We build research instruments to order, one neurosurgery department at a time. They ask for a small robot, carried on the patient's head, that finds and ablates brain tumour tissue through one small hole in the skull.

1. Access: one hole, 5 mm across. Treat a cylinder 60 mm across, down to 60 mm below the skull's outer face.
2. Working end: two light paths (detection and laser) and suction must reach the tissue. It must carry 5 g, level, 30 mm from the entry axis.
3. Motion: 5 mm/s in depth against 15 N, with peaks of 30 N; a full turn about the entry axis in 1° steps at 60°/s; 30 mm sideways at 5 mm/s, with a push of 5 N at most.
4. Raised, the tool must clear the skull by 15 mm.
5. Skull mount (existing): its face lies 30 mm above the skull. From the entry axis, two M3 screws rise 3 mm at (-9, 26.5) and (-47, 8) mm; three 1.5 mm registration pins stand at (-5, -8.5), (11, -1) and (-8, -13.5).
6. Console lead: it comes from above. Its plug, 3.2 mm across, takes a 1.25 mm LC ferrule and a 0.6 mm suction tube, 1.45 mm apart, over 2.5 mm.
7. Controller: it stands apart, takes drivers for any motor, and gives 12 V and 5 V, 15 W in all, through an M12 30-way cable.
8. Size: 95 mm across and 200 mm high above the mount, without tool or plugs. Mass: 800 g with the bench stand.
9. Each movement must be measured a second time, after its gears and screws.
10. Without power nothing may move by itself, and the tool must come out by hand.
11. All that enters the patient comes off as one set and stands ethylene oxide gas. The rest is draped.
12. On its bench stand it must run its full travel, stand on a 5° slope and take 100 N on top.
13. Five a year, built and repaired at one bench.

# The design

**1. What the skull sets**

The tool must go from 15 mm above the skull to 60 mm below it. With 3 mm of tip under its working outlet, that takes 78 mm of travel. If all 30 N of peak tissue friction ran round a 4 mm needle, turning it would take 30 × 2 = 60 mN m. The payload's moment is 0.049 N × 30 mm = 1.5 mN m.

**2. Sideways out of a straight needle**

A rigid needle sinks and turns. A chain leaves its tip at a right angle.
- A hinged 30 mm arm would sweep a quarter circle of healthy tissue each time it opened.
- A springy pre-curved tube, 1 mm across, would be strained 0.5 / 1.6 = 31 % in a bend that fits the needle. Superelastic alloy recovers from about 8 %.

The chain has 63 stainless 430 links at a pitch of 0.7 mm, each with a ring magnet. With its slippery polyurethane cover it is 2.04 mm across. It runs in a 2.1 mm channel that turns on a radius of 1.6 mm. The channel lies 0.7 mm off centre, which leaves a 0.25 mm back wall and room for a straight exit. The exit rises 5° against the chain's spring-back.

The needle is 316 tube, 4 mm outside and 3 mm inside. Over 113 mm, free at the tip, it buckles at π²EI/4L² = 320 N, against 30 N.

**3. Stiff outside, loose in the bend**

An aramid cord, looped through the probe tip, pulls the links together and draws the chain home. Its spring gives 1.08 N/mm × 3 mm = 3.2 N. On seat rims 0.54 mm from the middle, that holds 1.7 mN m, and the magnets add a little.

Tight chains wedge and loose ones droop. So each finished channel is gauged, and takes magnets from a grade that nominally leaves 0.045 to 0.06 mm of play.

**4. Light round a 1.6 mm radius**

A solid 0.125 mm glass fibre would be strained 0.0625 / 1.6 = 3.9 % and break. Each guide is therefore 300 loose filaments of 6 micron in a soft sleeve, strained 0.003 / 1.6 = 0.19 %. Only the ends are fused, inside the ferrule and the probe tip.

**5. A cage with one moving carriage**

Two 75 mm aluminium plates stand 168 mm apart on three 6 mm stainless columns. The carriage holds the turning and extension drives. Fixing those drives to the frame would spare part of the moving mass, but would need two sliding shafts with 100 mm of travel. All that moves weighs about 270 g, which costs only 2.6 N.

The insertion screw stands 34.4 mm from the needle, so a 30 N peak puts 1.03 N m on the size 7 rail block. Over half of its 13.5 mm steel body, that is a pair of forces of 153 N, against a 0.98 kN rating.

**6. Three drives**

- **Insertion:** a 22 mm stepper gives 12 mN m at 300 rpm, which is 5 mm/s on a Tr6 × 1 screw. At 27 % efficiency it pushes 2π × 12 × 0.27 / 1 = 20 N, and 37 N from rest. Lifting against 15 N of friction takes 17.6 N. A rack could run back without power. This thread's 3.3° lead angle locks.
- **Rotation:** a 10 mm stepper with a 64:1 gearhead gives 1.2 × 64 × 0.7 = 54 mN m running and 72 at rest. A 25:25 pair of module 0.5 leads to the needle hub. The pinion puts 70 / 6.25 / cos 20° = 11.9 N across the gearhead shaft at its rated peak of 70 mN m, so it is ordered with ball bearings for 12 N. The 72 it gives at rest make 12.3 N, which is too much: before release the driver's current must be cut, or stronger bearings ordered.
- **Extension:** a second 22 mm stepper turns a Tr6 × 1 screw through 40:40 gears. The needle is 20.5 mm from this screw, and the slider's bushes are 13 mm apart, centre to centre. At a friction of 0.1 they add 2 × 20.5 / 13 × 0.1, about a third of the push. Some 15 N remains, and the driver must hold the push to 5 N. In case it fails, the motor gear isn't fixed to its shaft: a spring presses it on a hub, where it slips at 5 × 1.32 / (2π × 0.27) = 3.9 mN m. With a friction of 0.15 at radii of 3.3 and 2.5 mm, the spring needs 3.9 / (0.15 × 5.8) = 4.5 N. At the upper stop the clutch's screw stays 2.1 mm below the top plate.

A magnetic scale measures the carriage, a Hall probe the needle hub and a linear sensor the slider. The limit switches trip 0.6 mm before the hard stops.

**7. Needles out, drive untouched**

Both needles form one set that enters from below, head first. Two clips hold it, and a flat on its shank seats it one way only. An O-ring between the needles seals the push tube and drags it round. Gas suits the set; steam would weaken the magnets.

Without power, a finger on the tower's gears draws the probe home. A screwdriver through the top plate then turns the insertion motor.

**8. Leads**

Of the socket's 30 ways, eight go to the insertion motor and 22 to a flat cable that hangs in a loop behind the carriage. A junction board on the carriage spreads them. The plugs on its front and the flat cable's connectors can be reached in the closed cage. Two sensor plugs on its rear go in with it.

**9. Standing on the bench**

The base plate's top is 140 mm up, so the tip stays 28 mm above the bench at the lower stop. The legs flare 35° and put their feet 98 mm from the axis. Vertical legs at 48.5 mm would tip at about 3.5°. Three screws release the whole stand, which must come off first because its ring covers one registration hole.

**How the pieces are made, at five a year**

- Plates, housing, carriage, tower and slider: milled aluminium 6061, with no moulds to pay off.
- Columns, hubs, shank, heads and links: turned stainless. The links are parted off with their spigots formed by the blade.
- Gears: turned and hobbed, with set screws on shaft flats, but for the extension motor's, which slips on its hub.
- Needle tip: two milled halves, because no cutter reaches round the bend. They are polished, then welded.
- Bearing retainer: laser-cut stainless.
- Leg brackets and switch holders: printed PLA.
- Bought: motors, screws with nuts, rail, bearings, clutch spring, magnets, light guides, sensors and connectors.

**Assembly**

1. Build the hub, slider and tower, and join them on the carriage.
2. Screw the rail to its backing bar and the carriage to the block, each against its ledge.
3. Lower the insertion drive's screw into the carriage.
4. Add base plate, columns, top plate and stand.
5. Fit board, switches and leads in the closed cage.
6. Before any needle set is in, stand a 4.8 mm rod on a force gauge, up through the empty hub to the swivel's seat. Drive the slider down on it at the motor's full current, set the slip clutch through the cage's open side to slip just under 5 N, and lock its screw.
7. Build the needle set on the bench, sterilise it, push it in from below and clip it. It leaves the same way.

**Check against the brief**

- 5 mm hole: met, 4 mm needle.
- Treated cylinder: to be tested with the chain. By geometry the probe's face reaches 31.8 mm from the axis, so 63.6 mm across. The exit reaches 75 mm below the skull at the lower switch.
- 15 mm clearance: met, 21 mm at the upper switch.
- Light and suction: to be tested. About half of the light is likely to be lost at the plug, and the fused ends' laser limit is unknown, and must be had from their maker before the laser is used. The suction tube is only 0.3 mm outside: its flow, and whether tissue clogs it, are part of the test.
- 5 g held level: to be tested; 1.7 against 1.5 mN m is thin. The cord's friction round the bend isn't counted, and a loss of an eighth uses up the margin, so a stronger cord spring has to be worked out, with the drag it adds.
- Depth speed and force: 5 mm/s against 15 N takes 17.6 of 20 N on the way up. That is thin, and to be tested with the rail's drag. Peaks of 30 N are missed: at full speed they would stall it, and only near standstill does it give 37 N. The insertion motor needs a longer body in a taller housing, and a faster winding within the socket's 0.5 A a contact: with the carriage's weight, it must give well over 32.6 / (2π × 0.27) = 19.2 mN m at 300 rpm, too near the 22 that the present body gives at rest. Which motor does so, and how housing, columns and upper switch follow its length, has to be worked out.
- Turning: 60°/s met against 15 N of friction, 30 of 54 mN m; the 60 mN m peak only near standstill. The 1° step is to be tested: the gear pair alone has 0.06 / 6.25 rad = 0.55° of play, so the controller always brings the needle to its angle from the same side.
- Sideways stroke and speed: 30 mm and 5 mm/s by design, to be tested. The bend should take about 3 N when wet, which leaves about 2 N at the tissue. A dry cover may jam, at worst with the probe out in the brain. So before the robot goes on the head, the chain runs out and home with the lowered tip in a bowl of saline, and the controller starts no treatment until the user confirms it; how long the cover then stays wet has to be tested.
- 5 N limit: to be tested. With the driver's setting alone, a failure would drive the chain into the brain with some 15 N at full speed, and 37 / 1.32 = 28 N near standstill, so the motor gear has a slip clutch, set just under 5 N on a force gauge at the swivel, which pushes the chain. At the probe the gauge would miss the bend's 3 N, and the clutch would hold up to 5 + 3 = 8 N. How far its slip point drifts, and how much more it holds after a long rest, has to be tested.
- Mount, console and controller: met, though the console's lead twists by half a turn each way. The base plate's holes match the mount's screws and pins, and a 3.3 mm cup takes the 3.2 mm plug. One motor steps at a time, at 2 × 0.25² × 18 = 2.3 W of the 15; the new insertion motor's power has to be worked out.
- Size: met, about 82 mm of 95 across the bowed leads and 179 mm of 200 high. The longer insertion motor may add 21 mm at most.
- Mass: about 700 g of 800 estimated, to be weighed. What the longer insertion motor, its housing and the columns add has to be worked out first.
- Second measurement: met at carriage, hub and slider. The probe's face is inferred.
- Power loss: met in depth and sideways, where both screws lock. For turning it isn't shown: on a tilted head the payload gives up to 1.5 mN m, and the console's twisted lead adds to it. Either gearhead and motor are proved to hold both, or the needle needs a brake. The tool comes out by hand, but one turn lifts 1 mm, so the full travel takes about 100 turns.
- Removable set: met, though the frame must be off the mount and laid on its side to change it: the set is up to 174 mm long, and the stand leaves 137 mm under the plate. The gas cycle is to be tested. Draping stays open: raised, most of the length that enters the patient stands inside the unsterile cage, and a sterile sleeve round it isn't in the model yet.
- Bench stand: full travel met for each movement alone. In the top 8 mm of lift the controller keeps the chain home, since it could strike a leg bracket. Slope met at about 10°, with the centre of mass taken 230 mm up and 10 mm off centre. With 100 N at the plate's edge, a leg sees 61 N × 49.7 mm / 12.3 mm³ = 247 MPa, against 355. The printed brackets are to be tested.
- Five a year at one bench: met, with no moulds or dies.

The needle also bends 0.29 mm per newton of side force at its tip. The probe tip's 430 steel still needs proof for tissue contact.

The model below still has the old insertion motor, which holds up its release for the 30 N peaks. So do the tests of slip clutch and wet cover, the needle's hold without power and its sterile sleeve, for the patient's safety.

design.py (build123d, millimetres) builds the pieces and their assembly, and ends with product, the parts list, where each made piece names the folder of its shop programs. Its other words: bodies: what moves as one, the first standing still; joins: how the copies of a body hold; joints: a tree, each at 0 in the pose drawn; stops: copies that meet at the end of a range; loops: pins that close a linkage; couples: gears, screws, belts and cables; cables: drawn only; order: each copy with the way it comes from, and how far; show: about six seconds of the product at work; bends: pressed aside as the other moves; yearly: how many are made in a year; spec: the ratings, loads, sizes and flows of such a product; aside: pushed off its place meanwhile; drives: what moves each axis; tools: tool points with their payload; unit: two parts of one bought reducer or screw. Part 1 of 3:

FILE: design.py
"""Keyhole neurosurgical robot: a head-mounted cage whose carriage lowers and turns an outer needle, and pushes a bead chain sideways out of its tip."""

import math

from build123d import *


# Cage
PLATE_D, PLATE_T, EDGE = 75, 3, 0.3
BASE_Z = 140  # top of the base plate above the bench
COLUMN_D, COLUMN_L, COLUMN_TAP = 6, 168, 8
COLUMNS = [(15.5, -28.5), (31.5, 11.5), (-31.5, 11.5)]
TOP_Z = BASE_Z + COLUMN_L
NEEDLE = (20.5, -4.5)
KEYHOLE_D, FIBRE_HOLE_D = 12, 6.5
PIN_HOLES, PIN_HOLE_D = [(15.5, -13), (31.5, -5.5), (12.5, -18)], 1.5  # for the registration pins
MOUNT_HOLES = [(11.5, 22), (-26.5, 3.5)]  # M3, for screws that come up from the skull mount and end in the plate
TOP_HOLES, TOP_HOLE_D = [MOUNT_HOLES[1], (-34, -3)], 3
RESCUE_D = 4  # a screwdriver turns the insertion motor's shaft through it, and draws the needle out without power
SOCKET, SOCKET_D, SOCKET_HOLE_D, SOCKET_TAIL = (-21, 19), 12, 12.2, 15  # for the controller's cable
SOCKET_MOUTH, SOCKET_COLLAR, SOCKET_NUT = 5, 3.5, 2.5  # it goes in from below with its leads, and has its nut on top

# Metric screws by thread: pitch, clearance hole, head diameter, counterbore, countersunk head
PITCH = {1.6: 0.35, 2: 0.4, 2.5: 0.45, 3: 0.5}
CLEAR = {1.6: 1.8, 2: 2.2, 2.5: 2.9, 3: 3.4}
HEAD = {1.6: 3, 2: 3.8, 2.5: 4.5}
CBORE = {2: 4.2}
CSINK = {2: 4.5, 2.5: 5.6, 3: 6.72}
SHORT_TAP, COVER_TAP, TAP, LONG_TAP, HEAD_SINK = 3.6, 4, 5, 6, 2.2  # depths of blind threads and of an M2 head's counterbore
DOWEL_D, DOWEL_L, DOWEL_OUT = 2.5, 6, 2.5
WASHER = (2.7, 6, 0.5)  # ISO 7089, M2.5
PRESS, REAM_ROOM = 0.02, 0.6  # a pressed pin's hole is reamed so much smaller, and is so much deeper

# Stand
RING_D, RING_BORE, RING_T, RING_ROUND = 81, 60, 3, 1
RING_Z = BASE_Z - PLATE_T - RING_T
STAND_ANGLES = [30, 150, 270]
BRACKET_W, BRACKET_H, BRACKET_LEDGE, BRACKET_ROUND, BRACKET_EDGE = 19, 22, 9.6, 3.5, 1
BRACKET_NOSE, BRACKET_HEEL, BRACKET_WALL, BRACKET_OUT = 26, 29.5, 40.8, 60.5  # radii from the cage's axis
BRACKET_SCREW_R, BRACKET_SEAT, BRACKET_CBORE = 33.5, 4.1, 6.6
BRACKET_Z = RING_Z - BRACKET_LEDGE
LEG_D, LEG_R, LEG_SOCKET, LEG_PLAY = 5, 48.5, 12, 0.3
LEG_STRAIGHT, LEG_BEND_R, LEG_FLARE, LEG_EDGE = 52, 30, 35, 0.5
CAP_D, CAP_L, CAP_BORE = 8, 8, 4.7
LEG_KNEE = LEG_STRAIGHT + LEG_BEND_R * math.sin(math.radians(LEG_FLARE))
LEG_SHIN = (BRACKET_Z + LEG_SOCKET - LEG_KNEE - CAP_D / 2) / math.cos(math.radians(LEG_FLARE))

# Guide: miniature profile rail, size 7
RAIL_X, RAIL_Y, RAIL_L, RAIL_W, RAIL_H, RAIL_PITCH, RAIL_HOLES = 23.5, 23, 130, 7, 4.8, 15, 9
RAIL_SINK, BLOCK_SEAL = 2.3, 0.5
BLOCK_H, BLOCK_GAP, BLOCK_W, BLOCK_L, BLOCK_STEEL, BLOCK_HOLES = 8, 1.5, 17, 22.5, 13.5, (8, 12)
FOOT = [(18, 19), (23.4, 19), (23.4, 27), (19, 31), (12.5, 31), (12.5, 27.5)]  # its tail is the carriage's lower stop
FOOT_H, FOOT_AT, FOOT_PEG_D, FOOT_PEG = 2, (20.7, RAIL_Y), 3, (2.94, 2.5)
RAIL_MID = FOOT_H + RAIL_L / 2  # above the base plate
LEDGE_W, LEDGE_H = 1.2, 1  # datum edges: the rail is screwed down against the spine's, the block against the carriage's
SPINE_T, SPINE_L, SPINE_BEVEL, SPINE_SCREWS = 3, 160, 2.4, [142, 155]  # backing bar behind the right column
TENON_W, TENON_L, TENON_NECK, TENON_PLAY = 4, 2.5, 2, 0.06
DOGBONE_D, DOGBONE_IN = 1.5, 0.4  # corner holes of the tenon's slot
SCALE, SCALE_FROM = (2.8, 0.6, 108), 4  # magnetic scale

# Bought drive parts
STEPPER_D, STEPPER_L, STEPPER_PCD, STEPPER_SHAFT, STEPPER_FLAT = 22, 27, 17, (2, 5.2), 0.8
STEPPER_PILOT, STEPPER_ROOM, STEPPER_SLOT = (10, 1.5), 22.6, (0.5, 1)  # the shaft's rear end has a slot for a screwdriver
GEARHEAD, TURN_STEPPER, TURN_ENCODER = (12, 22), (10, 13.5), (9, 11)
GEARHEAD_PCD, GEARHEAD_PILOT, GEARHEAD_SHAFT, GEARHEAD_FLAT = 9, (6, 1), (3, 9.4), 1.25
LEAD_D, LEAD, LEAD_DEPTH, JOURNAL_D, JOURNAL_FLAT, SHOULDER_D, TAIL_D = 6, 1, 0.6, 4, 1.6, 5.4, 3  # Tr6 x 1
NUT_D, NUT_L, NUT_FLANGE, NUT_EARS, NUT_SEAT, LEAD_CLEAR_D = 9, 5, 2.5, 14, 5.2, 6.8
B683, B684, MR117 = (3, 7, 3), (4, 9, 4), (7, 11, 3)  # bore, outside, width
CLIPS = {1.9: (4.5, 0.5), 3.2: (7, 0.6), 4: (9, 0.7)}  # DIN 6799: outside and thickness by groove
TAIL_CLIP = 1.9  # it bears on the 683's inner ring only
CLIP_GROOVE = {groove: thickness + 0.05 for groove, (_, thickness) in CLIPS.items()}
CIRCLIP_GROOVE, CIRCLIP_T, CIRCLIP_BACK, CIRCLIP_LUG, CIRCLIP_GAP, CIRCLIP_HOLE = (5.7, 0.8), 0.7, 1.3, (2.4, 2.7), 1.5, 1.2  # DIN 471, for a shaft of 6
SEAT_PLAY, SLIP, RUN_PLAY, GLUE_GAP = 0.01, 0.02, 0.04, 0.04  # on the diameter
MODULE, BACKLASH = 0.5, 0.06

# Insertion drive; heights from the underside of the upper housing
LIFT = (0.5, 23.5)
HOUSING_H, HOUSING_R, HOUSING_LEFT, HOUSING_FRONT = 45, 37, -12.5, 9.5
FACET = [(4, HOUSING_FRONT), (9.7, 13.7)]
STEP_H, STEP_R = 13, 4
HOUSING_Z = TOP_Z - HOUSING_H
LIFT_FACE, LIFT_SHOULDER, LIFT_CLEAR_D, MOTOR_WALL, KEY_HOLE_D = 17.5, 0.8, 7.6, 2.5, 2.4
HOUSING_SCREWS, HOUSING_DOWELS = [(17, 18.5), (-9, 13), (15.5, 28.5)], [(20, 23.5), (-9.8, 32.5)]
LEAD_SLOT_Y, LEAD_SLOT, COUPLER_H = 27, (4, 7), 18  # way for the motor's lead, and the coupler for its plug
NOTCH, NOTCH_H = (3.5, 31.5), 11.5  # corner of the ribbon connector's recess
RETAINER_T, RETAINER_LEFT, RETAINER_SCREWS = 1, -9, [(6.5, 31), (-5.5, 16)]
LIFT_THREAD, LIFT_NECK, LIFT_JOURNAL = 119, 2, 12
COUPLING_D, COUPLING_L, COUPLING_STEP, COUPLING_SCREWS = 8.5, 6.8, 3.2, (1.6, 5.2)
COUPLING_Z = HOUSING_Z + LIFT_JOURNAL - COUPLING_STEP + 0.2

# Carriage; heights from its underside
CARRIAGE_Z = 218
FLOOR_H, SADDLE_H, CASE_H, BOSS_H, UPRIGHT_H = 6, 8, 13.5, 17.2, 29
CASE_W, CASE_REAR, BOSS_D, INSIDE_R = 16, 7, 14, 3.2
FLOOR_LEFT, SADDLE_LEFT, SADDLE_REAR = -12.5, -9.5, 30
UPRIGHT_T, UPRIGHT_W, BLOCK_SINK = 4, 18, 2
UPRIGHT_X = RAIL_X - BLOCK_H
BLOCK_MID = UPRIGHT_H - BLOCK_L / 2
STOP_AT, STOP_PIN = (-7, 12.5), (3, 16)  # the upper stop, which meets the bearing retainer
SIDE_HOLE_D, SIDE_HOLE_H = 4.5, 7.5
CAVITY_W, CAVITY_H = 14, 11.5
COVER_W, COVER_T, COVER_LEFT, COVER_LIP, COVER_BOSS_D, COVER_PLAY = 14.4, 1.7, 8, 0.7, 13.2, 0.03
COVER_SCREWS = [(10.7, -13.5), (10.7, 3.3), (24.8, 3.3)]
RING_RELIEF, RELIEF_H = 9.5, 0.4  # clears the inner ring of an MR117
PROBE_H, HEAD_X, HEAD_SCREWS = 9.8, RAIL_X + SPINE_T / 2, (8.4, 11.9)  # needle sensors
SENSOR_WIRE_D, GROOVE_X, GROOVE_W, GROOVE_WALL_L = 0.8, 14.8, 1, 5  # their two leads cross the boss in a groove, whose wall keeps them from the slider
GROOVE_FLOOR = BOSS_H - 2 * SENSOR_WIRE_D

# Rotation; heights from the carriage's underside
TURN_TEETH, TURN_GEAR_T, TURN_HUB, TURN_GEAR_H, TURN_SCREW = 25, 2, (10, 2.8), 4.1, 3.4
TURN_MOTOR = (NEEDLE[0], NEEDLE[1] - MODULE * TURN_TEETH)
NEEDLE_TURN = 30.5  # where the exit points, from +x
PINION_TURN = math.remainder(180 / TURN_TEETH - NEEDLE_TURN, 360 / TURN_TEETH)
HUB_D, HUB_BORE, HUB_FROM, HUB_TO, HUB_FLAT, FLAT_W, GEAR_HUB_D = MR117[0], 5, 0.2, 14.4, 3.2, 2, 10.6
HUB_COLLAR_D, HUB_COLLAR_H, END_PLAY, BEARING_FLOAT = 8.2, 11, 0.1, 0.2  # the upper bearing and the shank's clip locate the hub; the lower bearing floats
HUB_BUSH = (HUB_BORE, 7, 3.5, 11, 1)  # bore, outside, length, flange, flange thickness
CODE_RING = (12, 2)

# Outer needle. Both needles are one sterile set, which goes in from below, head first, and is held by two clips
SHANK_D, SHANK_FROM, SHANK_TO, SHANK_FLANGE_D, SHANK_BORE = 4.97, -0.6, 20.1, 7, 2.8  # heights from the carriage's underside
KEY_X = 2.6  # the flange's flat lies against a lug of the hub: the needle seats one way only, and no screw drives it
SEAL_CORD, GLAND_D, GLAND_H, GLAND_Z = 0.5, 3.3, 0.7, 6  # O-ring in the shank, squeezed 20 % on the push tube
GLAND_WASHER_T, LAND_D, LAND_H = 0.5, 2.55, 1.5  # the gland's two walls leave a gap of 0.025 round the push tube
NEEDLE_D, NEEDLE_BORE, NEEDLE_L = 4, 3, 109.5
NEEDLE_Z = CARRIAGE_Z + GLAND_Z - GLAND_WASHER_T - NEEDLE_L  # lower end of the tube
# The tip is split along its channel, so that both sides of the bend are milled and polished; heights from the tube's end
TIP_L, TIP_DOME, TIP_SPIGOT = 9.8, 1, (3.35, 0.5)  # its seams are welded and polished flush
CHANNEL_D, CHANNEL_R, CHANNEL_X, BEND_Z, FUNNEL_Z = 2.1, 1.6, -0.7, -5.3, -3.5  # the channel runs down the back wall, which leaves room for a straight exit
EXIT_RISE = 5  # the chain springs back by as much, and stands square within 4 degrees
BEND = (CHANNEL_X + CHANNEL_R, BEND_Z)
EXIT_Z = NEEDLE_Z + BEND_Z - CHANNEL_R + (NEEDLE_D / 2 - BEND[0]) * math.tan(math.radians(EXIT_RISE)) / 2

# Inner needle: links that nest and tip on small seats, about 37 degrees a joint in the bend, each with a thin ring magnet
BEAD_D, BEAD_BORE, BEAD_L, BEAD_ROUND, SKIN = 1.98, 1.1, 0.3, 0.1, 0.03
# A tight chain wedges in the bend and a loose one droops: each finished channel is gauged, and takes the grade of magnets that leaves a play of 0.045 to 0.06
BEAD_GRADE, BEAD_BAND, SKIN_BAND = 0.01, 0.005, 0.002  # the step from grade to grade; plus or minus on magnet and cover
LINK_L, LINK_NECK, LINK_FLANGE_D, LINK_BORE = 0.7, 0.4, 1.3, 0.6
LINK_SPIGOT, LINK_SOCKET = (0.85, 0.75, 0.2), (0.9, 0.25)  # root, end and length; diameter and depth: links can't slide over each other
PROBE_D, PROBE_L, PROBE_HEEL, PROBE_FACE_D, PROBE_NOSE_R = 1.9, 1.7, 0.3, 0.8, 1.3
CORD_GROOVE, CORD_H, CORD_HOLE_D = (1.3, 0.4), 0.85, 0.4  # one cord runs down, out through a cross hole, round the probe tip's waist and back up
BEADS, BEND_BEADS = 8, 55  # those that stay in the straight bore, and those that pass the bend, which are drawn as one cable
STROKE, WITHDRAWN = 30, 1.8  # the probe's travel, and its face from the needle's axis when it is home
REACH = WITHDRAWN + STROKE / 2  # the probe stands half out
PUSH_D, PUSH_BORE = 2.5, 2
NOSE_L, NOSE_PILOT, NOSE_COLLAR, NOSE_TAPER, NOSE_LAND = 3.5, 2.5, 0.3, 1.2, 3  # its taper leads the push tube through the seal, and the cover is glued on its land
NOSE_MOUTH = (1.1, 3.5)  # the wider part of its bore
RIM_R = CHANNEL_R - (BEAD_BORE - SLIP) / 2  # the joints open in the bend: the links touch only on the inner rims of their seats
TIP_WAY = -BEND_Z + RIM_R * math.radians(90 + EXIT_RISE) + REACH - PROBE_L - BEND[0] - CHANNEL_R * math.sin(math.radians(EXIT_RISE))  # along those rims, from the tube's end to the probe's seat
CHAIN_Z = NEEDLE_Z + round(BEND_BEADS * LINK_L - TIP_WAY, 1)  # lowest seat of the straight stack
PUSH_Z = CHAIN_Z + BEADS * LINK_L + NOSE_L
SPRING_D, SPRING_WIRE, SPRING_COILS, SPRING_FREE, SPRING_FITTED = 1.9, 0.3, 16, 10.5, 7.5  # it stands on the nose, in the push tube
ANCHOR_FLANGE, ANCHOR_STEM, ANCHOR_NECK = (SPRING_D, 0.4), (1.25, 1.5), (1.4, 1)
ANCHOR_Z = PUSH_Z + NOSE_PILOT + SPRING_FITTED
SWIVEL_Z, SWIVEL_FLANGE, SWIVEL_D = CARRIAGE_Z + 34.3, (10, 1.5), 6
SWIVEL_RECESS, SWIVEL_SEAT_D, SWIVEL_LAND = (5.4, 1), 4.9, 0.8  # the recess takes the shank's end at full reach
THRUST, EYE_BUSH = (9.5, 0.6), (SWIVEL_D, 7, 3.5, 10, 0.5)
TUBE_HEAD_D, TUBE_HEAD_H, FINE_EDGE = 4, 9.7, 0.15
HEAD_SHOULDER, HEAD_CUP = (4.8, 0.6), (3.3, 2.5)  # the shoulder passes the hub, and the swivel pushes on it; a clip above the swivel pulls the chain back
# Each light guide is a leached bundle, as in a flexible endoscope: its glass filaments are fused at the two ends only, and between them lie loose in a soft sleeve, so that each bends by itself
FILAMENT_D, FILAMENTS, BUNDLE_SLEEVE, BUNDLE_L = 0.006, 300, (0.15, 0.2), 174  # the sleeve's bore and outside; the length leaves slack in the push tube
FUSED_D, FUSED_TIP = 0.12, 1  # the rigid ends lie wholly inside the ferrule and the probe tip
FERRULE_POCKET = (0.6, 1.5)  # both sleeves are potted in it
FERRULE, FERRULE_Y, FIBRE_PITCH, STUB, STUB_Y, TERMINAL_L = (FUSED_D + SLIP, 1.25), -0.65, 0.25, (0.35, 0.6), 0.8, 6.4  # light and suction: an LC ferrule and a 23 G stub, which key the console's plug
HEAD_SOCKET, HEAD_GAP = TUBE_HEAD_H - TERMINAL_L, 0.05

# Extension drive; heights from the carriage's underside
FEED, FEED_TEETH = (0, NEEDLE[1]), 40
FEED_MOTOR = (FEED[0] - MODULE * FEED_TEETH, FEED[1])
TOWER_H, TOWER_R, TOWER_RIGHT, TOWER_REAR = 54, 16, 9, 8.5
TOWER_FRONT, TOWER_CAP, REBATE_X = FEED[1] - TOWER_R, 6, FLOOR_LEFT - 0.2
FEED_FACE, FEED_SCREW_H = 48.5, 51.9  # the motor's face and its gear's set screw
WINDOW_X, WINDOW_W, WINDOW_TOP, WINDOW_R = -6, 21.6, 49, 2.7  # room for the slider
PORT, PORT_H, PORT_DEPTH = (-29.5, -18.5), (9, 25), 10.5  # window for the wires
REAR_PORT, REAR_PORT_H, REAR_PORT_DEPTH = (-18, -12), (9, 20.5), 6  # the board's harness passes both windows with its connector on
SENSOR_X, SENSOR_W, SENSOR_H = -2, 4, (10, 45)
TOWER_SCREWS, TOWER_DOWELS = [(-8.8, -12.3), (-9.8, 5.8), (2.7, -17.8)], [(-8.2, 2.1), (-5.8, -17.9)]
ROD_D, ROD_L, RODS = 3, 52, [(6, FEED[1] - 7.2), (6, FEED[1] + 7.2)]
ROD_H, ROD_POCKET_D, ROD_POCKET_H = TOWER_H - ROD_L, 6.6, (4.5, 51.5)  # room for the slider's bosses in floor and tower
TAIL_SEAT, TAIL_CLEAR_D = 4.7, 5.6
FEED_THREAD_H, FEED_THREAD, FEED_JOURNAL = 6.4, 42, 11.6
MOTOR_GEAR_H, MOTOR_GEAR_T, MOTOR_GEAR_HUB, GEAR_SEAM = 54.6, 4.8, (8.5, 4.4), (0.5, 0.4)
CLUTCH_NECK, CLUTCH_SPRING = 0.8, (4.2, 6, 1.5)  # the motor gear slips on its hub before the chain pushes with more than 5 N
SCREW_GEAR_H, SCREW_GEAR_T, SCREW_GEAR_HUB = 57, 3.5, (10, 2.8)
SLIDER_H, SLIDER_T, SLIDER_LEFT, SLIDER_W = 22, 8, -5.5, 20.6
RISER, ARM_W, ARM_T, EYE_D = (9.4, 12.1), 6, 3, 11.5
ARM_H = SWIVEL_Z + SWIVEL_FLANGE[1] + THRUST[1] - CARRIAGE_Z - SLIDER_H  # the arm's underside on the slider
ROD_BUSH_D, ROD_BUSH_L, BUSH_OVERSIZE = 4.5, 3, 0.04  # two wrapped bushes to a rod
ROD_BOSS_D, ROD_BOSS = 6, (-2, 14)  # the bushes span 16, against the needle's 20.5 from the screw
MAGNET, MAGNET_HOLE_D, MAGNET_H = (3, 1.5), 3.2, 5.5
DOWN, UP = CARRIAGE_Z - BASE_Z - FOOT_H, 24.5  # insertion, from stop to stop; 0.6 before each a plate trips a switch, whose lever has 0.3 left at the stop
STOP_H = HOUSING_Z - RETAINER_T - UP - CARRIAGE_Z - STOP_PIN[1]  # the pin's lower end

# Junction board; x as in the cage, heights from the carriage's underside
BOARD_X, BOARD_H, BOARD_T, SPACER = (-12.5, 12.3), 55, 1.6, (4, 2)  # it comes out past the front column
BOARD_BACK = TOWER_FRONT - SPACER[1]
BOARD_FRONT = BOARD_BACK - BOARD_T
HOLE_X, HOLE_H = (-9.5, 6.5), (2.8, 52)
BOARD_HOLES = [(x, h) for x in HOLE_X for h in HOLE_H]
WAY = 1.25  # contact pitch of the headers
HEADERS = {"J1": (2.2, 7, 8), "J2": (4.4, 18, 3), "J3": (2.4, 45, 3), "J4": (3, 30.7, 8)}  # pin row x, middle, ways
REAR_HEADERS = {"J6": (10.35, 18.5, 4), "J7": (10.35, 27, 4)}
PADS, PAD_PITCH, PAD_ROWS = (-8.6, 17), 2, 11  # solder field of the harness
SENSOR_PINS_H = 39.4
SWITCH_T, LEVER_TIP, UPPER_SWITCH = 2.7, (12.5, 6.9), (-8, 60.7)
SWITCH_X, SWITCH_Y, TERMINALS, TERMINAL_H = (-5.75, 1.75), (-2, 3.5), (-5.1, -3.7), 1.2  # the case, from its screw
HOLDER_T, SHIELD_T = 3.5, 0.8
HOLDER = [(-13.7, 46), (-7.2, 46), (-4, 58), (-4, 63.5), (-11, 63.5), (-13, 55)]
SHIELD = [(-13, 12.5), (-13, -0.5), (-9.2, -4.3), (-7, 0), (-7, 12.5)]
RIB_W, SHIELD_PEG, PEG_D = 4.3, (-10, 11), 2  # a rib backs each switch; the holder's stands on the board's edge, the shield's is pegged to the board
SHIELD_SLOT, SHIELD_AT = (7, 2.5), (-10, BOARD_FRONT - SWITCH_T - SHIELD_T / 2)  # room in the base plate for the shield's point
RIBBON_PLUG, RIBBON_FLANGE, RIBBON_SCREWS = (9, 3, 6), (1.5, 4), 5.4  # its screws stand in a flange above the contacts
UPPER_RIBBON, LOWER_RIBBON, RIBBON_TAP = (-8, 8.5), (-23.5, 18.5), 5  # x and height of the screws, on the housing and on the tower
RIBBON_MOUTH = RIBBON_FLANGE[1] / 2 + RIBBON_PLUG[2]  # below the screws

UPWARD = (Align.CENTER, Align.CENTER, Align.MIN)
DOWNWARD = (Align.CENTER, Align.CENTER, Align.MAX)


def polar(radius, angle, centre=(0, 0)):
    return (centre[0] + radius * math.cos(math.radians(angle)), centre[1] + radius * math.sin(math.radians(angle)))


def heading(angle):
    return (*polar(1, angle), 0)


def pair(centre, span, angle=0):
    return [polar(span / 2, angle + turn, centre) for turn in (0, 180)]


def at(points, z):
    return Locations(*[(x, y, z) for x, y in points])


def facing(point, normal):
    """A place whose z points along the normal: out of a face, or out of a screw's head."""
    return Location(Plane(origin=point, z_dir=normal))


def corners(sketch, *points):
    return [sketch.vertices().sort_by_distance((x, y, 0))[0] for x, y in points]


def rims(part, z, diameter, centre=(0, 0)):
    """The round edges of that diameter at that height."""
    return [e for e in part.edges().filter_by(GeomType.CIRCLE) if abs(e.radius - diameter / 2) < 0.01 and (e.arc_center - Vector(*centre, z)).length < 0.01]


def turned(points):
    """A body of revolution about z, from its half section (radius, z)."""
    with BuildPart() as body:
        with BuildSketch(Plane.XZ):
            with BuildLine():
                Polyline(*points, close=True)
            make_face()
        revolve(axis=Axis.Z)
    return body.part


def sleeve(bore, outside, length):
    return turned([(bore / 2, 0), (outside / 2, 0), (outside / 2, length), (bore / 2, length)])


def flat(distance, z0, z1):
    """What a cutter takes off a shaft for a set screw's flat, which faces +x."""
    with BuildPart() as cutter:
        with Locations((distance, 0, z0)):
            Box(3, 8, z1 - z0, align=(Align.MIN, Align.CENTER, Align.MIN))
    return cutter.part


def gear_outline(teeth):
    """Involute teeth of 20 degrees, one of them on +x."""
    pitch = MODULE * teeth / 2
    base, root, tip = pitch * math.cos(math.radians(20)), pitch - 1.25 * MODULE, pitch + MODULE
    involute = lambda r: math.degrees(math.sqrt(max((r / base) ** 2 - 1, 0)) - math.acos(min(base / r, 1)))
    half = lambda r: math.degrees((math.pi * MODULE - BACKLASH) / (4 * pitch)) + involute(pitch) - involute(r)
    with BuildSketch() as outline:
        with BuildLine():
            for k in range(teeth):
                middle = 360 * k / teeth
                rise, fall = ([polar(r, middle + side * half(r)) for r in (root, pitch, tip)] for side in (-1, 1))
                ThreePointArc(*rise)
                RadiusArc(rise[2], fall[2], -tip)
                ThreePointArc(*fall[::-1])
                RadiusArc(fall[0], polar(root, middle + 360 / teeth - half(root)), -root)
        make_face()
    return outline.sketch


# ---------------------------------------------------------------- cage and stand

STAND_SCREWS = [polar(BRACKET_SCREW_R, angle) for angle in STAND_ANGLES]
TENON_AT = (RAIL_X + SPINE_T / 2, RAIL_Y - (RAIL_W - TENON_W) / 2)
TENON_SLOT = (SPINE_T + TENON_PLAY, TENON_W + TENON_PLAY)
DOGBONES = [(TENON_AT[0] + a * (TENON_SLOT[0] / 2 - DOGBONE_IN), TENON_AT[1] + b * (TENON_SLOT[1] / 2 - DOGBONE_IN)) for a in (-1, 1) for b in (-1, 1)]


def tenon_slot():
    with BuildSketch() as slot:
        with Locations(TENON_AT):
            RectangleRounded(*TENON_SLOT, 1.1)
    return slot.sketch


def shield_slot():
    with BuildSketch() as slot:
        with Locations(SHIELD_AT):
            SlotOverall(*SHIELD_SLOT)
    return slot.sketch


def make_base_plate():
    with BuildPart() as plate:
        Cylinder(PLATE_D / 2, PLATE_T, align=UPWARD)
        chamfer(plate.edges().filter_by(GeomType.CIRCLE), EDGE)
        with at([NEEDLE], PLATE_T):
            Hole(KEYHOLE_D / 2)
        with at(PIN_HOLES, PLATE_T):
            Hole(PIN_HOLE_D / 2)
        with at(MOUNT_HOLES, PLATE_T):
            Hole(3 / 2)
        with at(STAND_SCREWS, PLATE_T):
            Hole(2.5 / 2)
        with at([FOOT_AT], PLATE_T):
            Hole(FOOT_PEG_D / 2)
        with Locations(*[facing((*p, 0), (0, 0, -1)) for p in COLUMNS]):
            CounterSinkHole(CLEAR[3] / 2, CSINK[3] / 2, counter_sink_angle=90)
        with at(DOGBONES, PLATE_T):
            Hole(DOGBONE_D / 2)
        extrude(tenon_slot(), PLATE_T, mode=Mode.SUBTRACT)
        extrude(shield_slot(), PLATE_T, mode=Mode.SUBTRACT)
    return plate.part


def make_top_plate():
    with BuildPart() as plate:
        Cylinder(PLATE_D / 2, PLATE_T, align=UPWARD)
        chamfer(plate.edges().filter_by(GeomType.CIRCLE), EDGE)
        with at([NEEDLE], PLATE_T):
            Hole(FIBRE_HOLE_D / 2)
        with at([LIFT], PLATE_T):
            Hole(RESCUE_D / 2)
        with at(TOP_HOLES, PLATE_T):
            Hole(TOP_HOLE_D / 2)
        with at([SOCKET], PLATE_T):
            Hole(SOCKET_HOLE_D / 2)  # M12 panel socket
        with at(HOUSING_DOWELS, PLATE_T):
            Hole(DOWEL_D / 2)
        for size, points in ((3, COLUMNS), (2.5, HOUSING_SCREWS)):
            with at(points, PLATE_T):
                CounterSinkHole(CLEAR[size] / 2, CSINK[size] / 2, counter_sink_angle=90)
    return plate.part


def make_column():
    with BuildPart() as column:
        Cylinder(COLUMN_D / 2, COLUMN_L, align=UPWARD)
        chamfer(column.edges().filter_by(GeomType.CIRCLE), EDGE)
        with Locations(facing((0, 0, 0), (0, 0, -1)), (0, 0, COLUMN_L)):
            tapped(3, COLUMN_TAP)
    return column.part


def tapped(size, depth):
    """A blind thread, and the tap drill's hole three pitches past it."""
    Hole(size / 2, depth)
    Hole((size - PITCH[size]) / 2, depth + 3 * PITCH[size])


def make_mounting_ring():
    with BuildPart() as ring:
        add(sleeve(RING_BORE, RING_D, RING_T))
        fillet(rims(ring, 0, RING_D) + rims(ring, RING_T, RING_D), RING_ROUND)
        chamfer(rims(ring, 0, RING_BORE) + rims(ring, RING_T, RING_BORE), EDGE)
        with at(STAND_SCREWS, RING_T):
            Hole(CLEAR[2.5] / 2)
    return ring.part


def make_leg_bracket():
    """x is the radius from the cage's axis."""
    with BuildPart() as bracket:
        with BuildSketch(Plane.XZ):
            with Locations((BRACKET_WALL, 0)):
                Ellipse(BRACKET_OUT - BRACKET_WALL, BRACKET_H)
        extrude(amount=BRACKET_W / 2, both=True)
        fillet(bracket.edges().filter_by(GeomType.ELLIPSE), BRACKET_ROUND)
        with Locations((BRACKET_WALL, 0, 0)):
            Box(BRACKET_OUT, 2 * BRACKET_W, 2 * BRACKET_H, align=(Align.MIN, Align.CENTER, Align.MIN), mode=Mode.INTERSECT)
        fillet(bracket.edges().group_by(Axis.Z)[0].filter_by_position(Axis.X, BRACKET_WALL + 1, BRACKET_OUT + 1), BRACKET_EDGE)
        with BuildSketch(Plane.XZ):
            with BuildLine():
                ledge = Polyline((BRACKET_HEEL, 0), (BRACKET_WALL + 1, 0), (BRACKET_WALL + 1, BRACKET_LEDGE), (BRACKET_NOSE, BRACKET_LEDGE), (BRACKET_NOSE, BRACKET_LEDGE - 2.5))
                RadiusArc(ledge @ 1, ledge @ 0, 9)
            make_face()
        extrude(amount=BRACKET_W / 2, both=True)
        with BuildSketch(Plane.XY.offset(BRACKET_LEDGE)):  # the lip follows the ring's rim, so the bracket can't swing on its screw
            with Locations((BRACKET_WALL, 0)):
                Rectangle(4, BRACKET_W)
            Circle(BRACKET_WALL - 0.05, mode=Mode.SUBTRACT)
        extrude(amount=RING_T)
        with Locations(facing((LEG_R, 0, 0), (0, 0, -1))):
            CounterSinkHole((LEG_D + LEG_PLAY) / 2, LEG_D / 2 + 0.6, LEG_SOCKET, 90)
        with Locations(facing((BRACKET_SCREW_R, 0, 0), (0, 0, -1))):
            CounterBoreHole(CLEAR[2.5] / 2, BRACKET_CBORE / 2, BRACKET_SEAT)
    return bracket.part


def leg_path():
    with BuildLine(Plane.XZ) as path:
        Line((0, 0), (0, -LEG_STRAIGHT))
        knee = CenterArc((LEG_BEND_R, -LEG_STRAIGHT), LEG_BEND_R, 180, LEG_FLARE)
        PolarLine(knee @ 1, LEG_SHIN, LEG_FLARE - 90)
    return path.wire()


def make_leg():
    with BuildPart() as leg:
        with BuildSketch():
            Circle(LEG_D / 2)
        sweep(path=leg_path())
        chamfer([e for face in leg.faces().filter_by(GeomType.PLANE) for e in face.edges()], LEG_EDGE)
    return leg.part


def make_leg_cap():
    with BuildPart() as cap:
        Sphere(CAP_D / 2)
        Cylinder(CAP_D / 2, CAP_L, align=UPWARD)
        Cylinder(CAP_BORE / 2, CAP_L, align=UPWARD, mode=Mode.SUBTRACT)
    return cap.part


# ---------------------------------------------------------------- insertion

RAIL_SCREWS = [RAIL_MID + RAIL_PITCH * (k - RAIL_HOLES // 2) for k in range(RAIL_HOLES)]
LIFT_MOTOR_SCREWS = pair(LIFT, STEPPER_PCD, 90)


def spine_outline():
    """x runs up from the base plate, y across."""
    side, rear, tenon = RAIL_W / 2, RAIL_W / 2 + LEDGE_W, TENON_W - RAIL_W / 2
    with BuildSketch() as outline:
        with BuildLine():
            Polyline((-TENON_L, side), (-TENON_L, -tenon), (TENON_NECK, -tenon), (TENON_NECK, -rear), (SPINE_L, -rear), (SPINE_L, side), close=True)
        make_face()
        fillet(corners(outline, (TENON_NECK, -tenon)), 1.6)
        chamfer(corners(outline, (-TENON_L, side), (-TENON_L, -tenon)), 0.5)
    return outline.sketch


def spine_ledge():
    with BuildSketch() as outline:
        with Locations((FOOT_H, -RAIL_W / 2)):
            Rectangle(RAIL_L, LEDGE_W, align=(Align.MIN, Align.MAX))
    return outline.sketch


def make_rail_spine():
    """The rail lies on z = 0."""
    with BuildPart() as spine:
        extrude(spine_outline(), SPINE_T, dir=(0, 0, 1))
        chamfer(spine.edges().filter_by(Axis.X).sort_by_distance((SPINE_L / 2, -RAIL_W / 2, SPINE_T))[0], SPINE_BEVEL)
        extrude(spine_ledge(), -LEDGE_H)
        with at([(h, 0) for h in RAIL_SCREWS], SPINE_T):
            Hole(2 / 2)
        with at([(h, 0) for h in SPINE_SCREWS], SPINE_T):
            CounterSinkHole(CLEAR[2] / 2, CSINK[2] / 2, counter_sink_angle=90)
    return spine.part


def foot_outline():
    with BuildSketch() as outline:
        Polygon(*FOOT, align=None)
        fillet(outline.vertices(), 0.5)
    return outline.sketch


def make_rail_foot():
    """x and y as in the cage."""
    with BuildPart() as foot:
        extrude(foot_outline(), FOOT_H)
        with at([FOOT_AT], 0):
            Cylinder(FOOT_PEG[0] / 2, FOOT_PEG[1], align=DOWNWARD)
        chamfer(foot.edges().sort_by(Axis.Z)[0], EDGE)
    return foot.part


def housing_outline():
    with BuildSketch() as outline:
        with BuildLine():
            Polyline((HOUSING_LEFT, HOUSING_FRONT), *FACET, (RAIL_X, FACET[1][1]), (RAIL_X, HOUSING_R), (HOUSING_LEFT, HOUSING_R), close=True)
        make_face()
        Circle(HOUSING_R, mode=Mode.INTERSECT)
        fillet(corners(outline, FACET[1]), 5.2)
        fillet(corners(outline, (RAIL_X, FACET[1][1]), (HOUSING_LEFT, HOUSING_FRONT)), 1.5)
    return outline.sketch


def notch_outline():
    with BuildSketch() as notch:
        with Locations(NOTCH):
            RectangleRounded(25, 15, WINDOW_R, align=(Align.MAX, Align.MIN))
    return notch.sketch


def make_upper_housing():
    seat = 2 * B684[2]
    with BuildPart() as housing:
        extrude(housing_outline(), HOUSING_H)
        with BuildSketch(Plane.XZ):
            with Locations((FACET[1][0], STEP_H)):
                RectangleRounded(30, 30, STEP_R, align=(Align.MIN, Align.MAX))
        extrude(amount=-HOUSING_R, mode=Mode.SUBTRACT)
        extrude(notch_outline(), NOTCH_H, mode=Mode.SUBTRACT)
        with at([LIFT], 0):
            add(turned([(0, 0), (B684[1] / 2 + EDGE, 0), (B684[1] / 2, EDGE), (B684[1] / 2, seat), (LIFT_CLEAR_D / 2, seat), (LIFT_CLEAR_D / 2, seat + LIFT_SHOULDER),
                        (STEPPER_PILOT[0] / 2, seat + LIFT_SHOULDER), (STEPPER_PILOT[0] / 2, LIFT_FACE), (STEPPER_ROOM / 2, LIFT_FACE),
                        (STEPPER_ROOM / 2, HOUSING_H - EDGE), (STEPPER_ROOM / 2 + EDGE, HOUSING_H), (0, HOUSING_H)]), mode=Mode.SUBTRACT)
        with Locations((HOUSING_LEFT, LEAD_SLOT_Y, HOUSING_H)):
            Box(14, *LEAD_SLOT, align=DOWNWARD, mode=Mode.SUBTRACT)
        with Locations(*[facing((*p, 0), (0, 0, -1)) for p in LIFT_MOTOR_SCREWS]):
            CounterBoreHole(CLEAR[2] / 2, CBORE[2] / 2, LIFT_FACE - MOTOR_WALL, LIFT_FACE + 1)
        with Locations(*[facing((*p, 0), (0, 0, -1)) for p in RETAINER_SCREWS]):
            tapped(2, TAP)
        with at(HOUSING_SCREWS, HOUSING_H):
            tapped(2.5, LONG_TAP)
        with at(HOUSING_DOWELS, HOUSING_H):
            Hole((DOWEL_D - PRESS) / 2, DOWEL_L - DOWEL_OUT + REAM_ROOM)
        with Locations(*[facing((RAIL_X, RAIL_Y, BASE_Z + h - HOUSING_Z), (1, 0, 0)) for h in SPINE_SCREWS]):
            tapped(2, LONG_TAP)
        with Locations(*[facing((x, NOTCH[1], h), (0, 1, 0)) for x, h in pair(UPPER_RIBBON, RIBBON_SCREWS)]):
            tapped(1.6, SHORT_TAP)
        with Locations(facing((HOUSING_LEFT, LIFT[1], COUPLING_Z + COUPLING_SCREWS[0] - HOUSING_Z), (-1, 0, 0))):
            Hole(KEY_HOLE_D / 2, LIFT[0] - HOUSING_LEFT)  # for the key to the coupling
    return housing.part


def retainer_outline():
    with BuildSketch() as outline:
        add(housing_outline())
        with Locations((RETAINER_LEFT, 0)):
            Rectangle(FACET[1][0] - RETAINER_LEFT, 2 * HOUSING_R, align=(Align.MIN, Align.MIN), mode=Mode.INTERSECT)
        add(notch_outline(), mode=Mode.SUBTRACT)
        with Locations(LIFT_MOTOR_SCREWS[0]):
            Circle(CBORE[2] / 2, mode=Mode.SUBTRACT)  # the motor's screws come out past it
    return outline.sketch


def make_bearing_retainer():
    with BuildPart() as retainer:
        extrude(retainer_outline(), RETAINER_T)
        with at([LIFT], RETAINER_T):
            Hole(LIFT_CLEAR_D / 2)
        with at(RETAINER_SCREWS, RETAINER_T):
            Hole(CLEAR[2] / 2)
        with at(LIFT_MOTOR_SCREWS[1:], RETAINER_T):
            Hole(CBORE[2] / 2)
    return retainer.part


def make_coupling():
    with BuildPart() as coupling:
        add(sleeve(STEPPER_SHAFT[0], COUPLING_D, COUPLING_L))
        Cylinder(JOURNAL_D / 2, COUPLING_STEP, align=UPWARD, mode=Mode.SUBTRACT)
        chamfer(rims(coupling, 0, COUPLING_D) + rims(coupling, COUPLING_L, COUPLING_D) + rims(coupling, 0, JOURNAL_D), EDGE)
        with Locations(*[facing((COUPLING_D / 2, 0, h), (1, 0, 0)) for h in COUPLING_SCREWS]):
            Hole(2 / 2, COUPLING_D / 2)
    return coupling.part


# ---------------------------------------------------------------- carriage and rotation

CASE_LEFT, CASE_RIGHT = NEEDLE[0] - CASE_W / 2, NEEDLE[0] + CASE_W / 2
UPRIGHT_Y = (RAIL_Y - UPRIGHT_W / 2, RAIL_Y + BLOCK_W / 2 + LEDGE_W)
BLOCK_SEAT = (UPRIGHT_Y[0] - 1, RAIL_Y + BLOCK_W / 2)
BLOCK_SCREWS = [(RAIL_Y + a * BLOCK_HOLES[1] / 2, BLOCK_MID + b * BLOCK_HOLES[0] / 2) for a in (-1, 1) for b in (-1, 1)]
TURN_MOTOR_SCREWS = pair(TURN_MOTOR, GEARHEAD_PCD)
LIFT_NUT_SCREWS, FEED_NUT_SCREWS = pair(LIFT, NUT_EARS), pair(FEED, NUT_EARS, 90)


def case_outline():
    """The gear case, with its web to the upright."""
    web, root, ledge = UPRIGHT_X - UPRIGHT_T, UPRIGHT_X - LEDGE_H, UPRIGHT_X + LEDGE_H
    with BuildSketch() as outline:
        with BuildLine():
            sides = Polyline((CASE_RIGHT, TURN_MOTOR[1]), (CASE_RIGHT, CASE_REAR), (root, CASE_REAR), (ledge, UPRIGHT_Y[0]), (ledge, UPRIGHT_Y[1]), (web, UPRIGHT_Y[1]),
                             (web, UPRIGHT_Y[0] - 1), (CASE_LEFT, TOWER_REAR + 1), (CASE_LEFT, TURN_MOTOR[1]))
            ThreePointArc(sides @ 1, polar(CASE_W / 2, 270, TURN_MOTOR), sides @ 0)
        make_face()
        fillet(corners(outline, (root, CASE_REAR), (CASE_LEFT, TOWER_REAR + 1)), INSIDE_R)
        fillet(corners(outline, (CASE_RIGHT, CASE_REAR)), 2)
    return outline.sketch


def floor_outline():
    web = UPRIGHT_X - UPRIGHT_T
    with BuildSketch() as outline:
        with BuildLine():
            Polyline((FLOOR_LEFT, TOWER_FRONT), (NEEDLE[0], TOWER_FRONT), (NEEDLE[0], 0), (web + 2, CASE_REAR), (web + 2, UPRIGHT_Y[1]), (web, UPRIGHT_Y[1]), (web - 6, SADDLE_REAR), (SADDLE_LEFT, SADDLE_REAR),
                     (SADDLE_LEFT, UPRIGHT_Y[0] + 2), (FLOOR_LEFT, TOWER_REAR), close=True)
        make_face()
        add(case_outline())
        fillet(corners(outline, (CASE_LEFT + 1, TOWER_FRONT), (web - 6, SADDLE_REAR), (SADDLE_LEFT, UPRIGHT_Y[0] + 2), (SADDLE_LEFT, SADDLE_REAR)), INSIDE_R)
    return outline.sketch


def saddle_outline():
    """The thicker floor behind the tower, with the gear case."""
    front = TOWER_REAR + 0.5
    with BuildSketch() as outline:
        add(floor_outline())
        with Locations((0, front)):
            Rectangle(2 * CASE_RIGHT, 30, align=(Align.CENTER, Align.MIN), mode=Mode.INTERSECT)
        add(case_outline())
        fillet(corners(outline, (CASE_LEFT, front)), INSIDE_R)
    return outline.sketch


def upright_outline():
    with BuildSketch() as outline:
        with Locations((UPRIGHT_X - UPRIGHT_T, UPRIGHT_Y[0])):
            Rectangle(UPRIGHT_T + LEDGE_H, UPRIGHT_Y[1] - UPRIGHT_Y[0], align=(Align.MIN, Align.MIN))
    return outline.sketch


def boss_outline():
    with BuildSketch() as outline:
        with Locations(NEEDLE):
            Circle(BOSS_D / 2)
        with Locations(TURN_MOTOR):
            Circle(GEARHEAD[0] / 2 + 0.3, mode=Mode.SUBTRACT)
    return outline.sketch


def groove_outline():
    """The way of the sensors' leads; the ends of its outer wall are cut square."""
    middle = (GROOVE_X, NEEDLE[1])
    with BuildSketch() as outline:
        with Locations(middle):
            Rectangle(GROOVE_W, BOSS_D)
        with Locations(*pair(middle, GROOVE_WALL_L + GROOVE_W, 90)):
            Rectangle(2 * GROOVE_W, GROOVE_W, align=(Align.MAX, Align.CENTER))
    return outline.sketch


def cavity_outline():
    with BuildSketch() as outline:
        SlotCenterPoint((NEEDLE[0], (NEEDLE[1] + TURN_MOTOR[1]) / 2), NEEDLE, CAVITY_W)
    return outline.sketch


def clip_way():
    """The way in for the clip of the extension screw."""
    with BuildSketch() as outline:
        SlotCenterPoint((FEED[0], FEED[1] + 2.5), FEED, B683[1] + 1.4)
    return outline.sketch

def cover_outline(play=0.0):
    with BuildSketch() as outline:
        right, rear = NEEDLE[0] + COVER_W / 2, CASE_REAR - (CASE_W - COVER_W) / 2
        tangent = polar(COVER_W / 2, 225, TURN_MOTOR)
        knee = (COVER_LEFT, tangent[1] + tangent[0] - COVER_LEFT)
        with BuildLine():
            sides = Polyline((right, TURN_MOTOR[1]), (right, rear), (COVER_LEFT, rear), knee, tangent)
            RadiusArc(sides @ 1, sides @ 0, -COVER_W / 2)
        make_face()
        fillet(corners(outline, (right, rear), (COVER_LEFT, rear), knee), WINDOW_R)
        if play:
            offset(amount=-play)
    return outline.sketch


def make_carriage():
    seat = CAVITY_H + MR117[2]
    with BuildPart() as carriage:
        extrude(floor_outline(), FLOOR_H)
        extrude(saddle_outline(), SADDLE_H)
        extrude(case_outline(), CASE_H)
        extrude(upright_outline(), UPRIGHT_H)
        extrude(boss_outline(), BOSS_H)
        with BuildSketch(Plane.XY.offset(GROOVE_FLOOR)):
            add(groove_outline())
        extrude(amount=BOSS_H - GROOVE_FLOOR, mode=Mode.SUBTRACT)

        # Gear room, with the seats of hub and gearhead
        extrude(cover_outline(), COVER_T, mode=Mode.SUBTRACT)
        extrude(cavity_outline(), CAVITY_H, mode=Mode.SUBTRACT)
        with at([NEEDLE], 0):
            add(turned([(0, CAVITY_H), (MR117[1] / 2 + EDGE, CAVITY_H), (MR117[1] / 2, CAVITY_H + EDGE), (MR117[1] / 2, seat), (RING_RELIEF / 2, seat), (RING_RELIEF / 2, seat + RELIEF_H),
                        (HUB_BUSH[1] / 2, seat + RELIEF_H), (HUB_BUSH[1] / 2, BOSS_H - EDGE), (HUB_BUSH[1] / 2 + EDGE, BOSS_H), (0, BOSS_H)]), mode=Mode.SUBTRACT)
        with at([TURN_MOTOR], CASE_H):
            Hole(GEARHEAD_PILOT[0] / 2, CASE_H)
        with at(TURN_MOTOR_SCREWS, CASE_H):
            Hole(CLEAR[1.6] / 2, CASE_H)
        with Locations(*[facing((*p, COVER_T), (0, 0, -1)) for p in COVER_SCREWS[:2]]):
            Hole(2 / 2, FLOOR_H)
        with Locations(facing((*COVER_SCREWS[2], COVER_T), (0, 0, -1))):
            tapped(2, COVER_TAP)
        with Locations(facing((CASE_RIGHT, TURN_MOTOR[1], SIDE_HOLE_H), (1, 0, 0))):
            Hole(SIDE_HOLE_D / 2, CASE_W / 2)
        with Locations(facing((NEEDLE[0], CASE_REAR, PROBE_H), (0, 1, 0))):
            Hole(3 / 2, CASE_REAR - NEEDLE[1])
        with Locations(*[facing((HEAD_X, CASE_REAR, h), (0, 1, 0)) for h in HEAD_SCREWS]):
            tapped(1.6, SHORT_TAP)

        # Insertion nut, upper stop and rail block
        with Locations((UPRIGHT_X, BLOCK_SEAT[0], 0)):
            Box(LEDGE_H, BLOCK_SEAT[1] - BLOCK_SEAT[0], UPRIGHT_H, align=(Align.MIN, Align.MIN, Align.MIN), mode=Mode.SUBTRACT)
        with at([STOP_AT], SADDLE_H):
            Hole((STOP_PIN[0] - PRESS) / 2, SADDLE_H - STOP_H + REAM_ROOM)
        with at([LIFT], SADDLE_H):
            CounterBoreHole(LEAD_CLEAR_D / 2, NUT_D / 2, NUT_SEAT)
        chamfer(rims(carriage, SADDLE_H, NUT_D, LIFT), EDGE)
        with Locations(*[facing((*p, 0), (0, 0, -1)) for p in LIFT_NUT_SCREWS + TOWER_SCREWS]):
            CounterBoreHole(CLEAR[2] / 2, CBORE[2] / 2, HEAD_SINK)
        with Locations(*[facing((UPRIGHT_X - UPRIGHT_T, y, h), (-1, 0, 0)) for y, h in BLOCK_SCREWS]):
            CounterBoreHole(CLEAR[2] / 2, CBORE[2] / 2, BLOCK_SINK, UPRIGHT_T)

        # Feet of the extension drive and the board
        with Locations(facing((*FEED, 0), (0, 0, -1))):
            CounterBoreHole(TAIL_CLEAR_D / 2, B683[1] / 2, TAIL_SEAT)
        extrude(clip_way(), TAIL_SEAT - B683[2], mode=Mode.SUBTRACT)
        chamfer(rims(carriage, TAIL_SEAT - B683[2], B683[1], FEED), EDGE)
        with at(RODS, FLOOR_H):
            CounterBoreHole((ROD_D - PRESS) / 2, ROD_POCKET_D / 2, FLOOR_H - ROD_POCKET_H[0], FLOOR_H - ROD_H + REAM_ROOM)
        with at(TOWER_DOWELS, FLOOR_H):
            Hole((DOWEL_D - PRESS) / 2, DOWEL_L / 2 + REAM_ROOM)
        with Locations(*[facing((x, TOWER_FRONT, HOLE_H[0]), (0, -1, 0)) for x in HOLE_X]):
            tapped(2, SHORT_TAP)
    return carriage.part


def make_gear_cover():
    top = COVER_LIP + MR117[2]
    with BuildPart() as cover:
        extrude(cover_outline(COVER_PLAY), COVER_T)
        with at([NEEDLE], 0):
            Cylinder(COVER_BOSS_D / 2, top, align=UPWARD)
        with at([NEEDLE], top):
            CounterBoreHole(RING_RELIEF / 2, MR117[1] / 2, MR117[2])
        chamfer(rims(cover, top, MR117[1], NEEDLE), EDGE)
        with Locations(*[facing((*p, 0), (0, 0, -1)) for p in COVER_SCREWS]):
            CounterSinkHole(CLEAR[2] / 2, CSINK[2] / 2, counter_sink_angle=90)
    return cover.part


PINION = dict(teeth=TURN_TEETH, width=TURN_GEAR_T, hub=TURN_HUB, bore=GEARHEAD_SHAFT[0], screw=1.6, screw_h=TURN_SCREW)
NEEDLE_GEAR = dict(PINION, hub=(GEAR_HUB_D, TURN_HUB[1]), bore=HUB_D, nose=(HUB_COLLAR_D, COVER_LIP + MR117[2] + BEARING_FLOAT - TURN_GEAR_H, 0))
SCREW_GEAR = dict(teeth=FEED_TEETH, width=SCREW_GEAR_T, hub=SCREW_GEAR_HUB, bore=JOURNAL_D, screw=1.6, screw_h=SCREW_GEAR_T + SCREW_GEAR_HUB[1] / 2,
                  nose=(SHOULDER_D, SCREW_GEAR_T + SCREW_GEAR_HUB[1], SCREW_GEAR_T + SCREW_GEAR_H - TOWER_H))


def spur_gear(teeth, width, hub, bore, screw, screw_h, nose=None):
    """Teeth on z = 0 to width, the hub above them, a set screw on +x. The nose (diameter, from, to) meets only a bearing's inner ring."""
    with BuildPart() as gear:
        extrude(gear_outline(teeth), width)
        Cylinder(hub[0] / 2, width + hub[1], align=UPWARD)
        chamfer(rims(gear, width + hub[1], hub[0]), EDGE)
        if nose:
            with Locations((0, 0, nose[1])):
                Cylinder(nose[0] / 2, nose[2] - nose[1], align=UPWARD)
        Hole(bore / 2)
        with Locations(facing((hub[0] / 2, 0, screw_h), (1, 0, 0))):
            Hole(screw / 2, hub[0] / 2)
    return gear.part


def make_rotation_pinion():
    return spur_gear(**PINION)


def make_needle_gear():
    return spur_gear(**NEEDLE_GEAR)


SHANK_CLIP_H, HUB_SCREW_H = BOSS_H + HUB_BUSH[4] + END_PLAY, TURN_GEAR_H + TURN_SCREW


def make_needle_hub():
    """The sleeve that stays in the gear case. Heights as in the carriage."""
    seat, bore = (HUB_D - SEAT_PLAY) / 2, HUB_BORE / 2
    with BuildPart() as hub:
        add(turned([(bore + EDGE, SHANK_FROM), (seat - EDGE, SHANK_FROM), (seat, SHANK_FROM + EDGE), (seat, HUB_COLLAR_H), (HUB_COLLAR_D / 2, HUB_COLLAR_H), (HUB_COLLAR_D / 2, CAVITY_H),
                    (seat, CAVITY_H), (seat, HUB_TO - EDGE), (seat - EDGE, HUB_TO), (bore, HUB_TO), (bore, SHANK_FROM + EDGE)]))
        with Locations((KEY_X, 0, HUB_FROM)):
            Box(HUB_D, HUB_D, HUB_FROM - SHANK_FROM, align=(Align.MAX, Align.CENTER, Align.MAX), mode=Mode.SUBTRACT)  # leaves the lug
        add(flat(HUB_FLAT, HUB_SCREW_H - FLAT_W / 2, HUB_SCREW_H + FLAT_W / 2), mode=Mode.SUBTRACT)
    return hub.part


def make_needle_shank():
    """It lines the hub, and holds the seal. Heights as in the carriage."""
    shank, flange, socket, land = SHANK_D / 2, SHANK_FLANGE_D / 2, (NEEDLE_D + SLIP) / 2, GLAND_Z + GLAND_H
    groove = SHANK_CLIP_H + CLIP_GROOVE[4]
    with BuildPart() as body:
        add(turned([(socket + EDGE, SHANK_FROM), (flange, SHANK_FROM), (flange, HUB_FROM), (shank, HUB_FROM), (shank, SHANK_CLIP_H), (4 / 2, SHANK_CLIP_H), (4 / 2, groove), (shank, groove),
                    (shank, SHANK_TO - EDGE), (shank - EDGE, SHANK_TO), (SHANK_BORE / 2, SHANK_TO), (SHANK_BORE / 2, land + LAND_H), (LAND_D / 2, land + LAND_H), (LAND_D / 2, land),
                    (GLAND_D / 2, land), (GLAND_D / 2, GLAND_Z), (socket, GLAND_Z), (socket, SHANK_FROM + EDGE)]))
        add(flat(KEY_X - SEAT_PLAY, SHANK_FROM, HUB_FROM), mode=Mode.SUBTRACT)
    return body.part


def make_gland_washer():
    return sleeve(LAND_D, NEEDLE_D - SLIP, GLAND_WASHER_T)


def make_outer_needle():
    with BuildPart() as needle:
        add(sleeve(NEEDLE_BORE, NEEDLE_D, NEEDLE_L))
        Cylinder(TIP_SPIGOT[0] / 2, TIP_SPIGOT[1] + END_PLAY, align=UPWARD, mode=Mode.SUBTRACT)
    return needle.part


def channel_path():
    with BuildLine(Plane.XZ) as path:
        Line((CHANNEL_X, FUNNEL_Z), (CHANNEL_X, BEND_Z))
        bend = CenterArc(BEND, CHANNEL_R, 180, 90 + EXIT_RISE)
        PolarLine(bend @ 1, NEEDLE_D / 2, EXIT_RISE)
    return path.wire()


def make_needle_tip():
    """One half of the domed end, whose channel turns the chain out. z = 0 is the tube's end."""
    spigot, top = (TIP_SPIGOT[0] - SLIP) / 2, TIP_SPIGOT[1]
    with BuildPart() as tip:
        with BuildSketch(Plane.XZ):
            with BuildLine():
                side = Polyline((0, -TIP_L), (0, top), (spigot, top), (spigot, 0), (NEEDLE_D / 2, 0), (NEEDLE_D / 2, TIP_DOME - TIP_L))
                TangentArc(side @ 0, side @ 1, tangent=(1, 0))
            make_face()
        revolve(axis=Axis.Z, revolution_arc=180)
        with BuildSketch(Plane(origin=(CHANNEL_X, 0, FUNNEL_Z))) as throat:
            Circle(CHANNEL_D / 2)
        with BuildSketch(Plane.XY.offset(top)):
            Circle(NEEDLE_BORE / 2)
        loft(mode=Mode.SUBTRACT)
        sweep(throat.sketch, channel_path(), mode=Mode.SUBTRACT)
    return tip.part


def make_needle_tip_half():
    """The other half."""
    with BuildPart() as tip:
        add(make_needle_tip())
        mirror(about=Plane.XZ, mode=Mode.REPLACE)
    return tip.part


# ---------------------------------------------------------------- extension

FEED_MOTOR_SCREWS = pair(FEED_MOTOR, STEPPER_PCD)


def tower_outline():
    with BuildSketch() as outline:
        with Locations(FEED_MOTOR):
            Circle(TOWER_R)
            Rectangle(TOWER_RIGHT - FEED_MOTOR[0], 2 * TOWER_R, align=(Align.MIN, Align.CENTER))
        with Locations((0, TOWER_REAR)):
            Rectangle(100, 20, align=(Align.CENTER, Align.MIN), mode=Mode.SUBTRACT)
        fillet(corners(outline, (TOWER_RIGHT, TOWER_REAR)), 1.2)
    return outline.sketch


def window_outline():
    with BuildSketch(Plane.YZ.offset(WINDOW_X)) as outline:
        with Locations((FEED[1], WINDOW_TOP)):
            RectangleRounded(WINDOW_W, WINDOW_TOP, WINDOW_R, align=(Align.CENTER, Align.MAX))
    return outline.sketch


def port_outline(x, h, y):
    with BuildSketch(Plane.XZ.offset(-y)) as outline:
        with Locations((x[0], h[0])):
            RectangleRounded(x[1] - x[0], h[1] - h[0], WINDOW_R, align=(Align.MIN, Align.MIN))
    return outline.sketch


def sensor_slot():
    with BuildSketch(Plane.XZ.offset(-TOWER_FRONT)) as outline:
        with Locations((SENSOR_X, sum(SENSOR_H) / 2)):
            SlotOverall(SENSOR_H[1] - SENSOR_H[0] + 0.6, SENSOR_W + 0.6, rotation=90)
    return outline.sketch
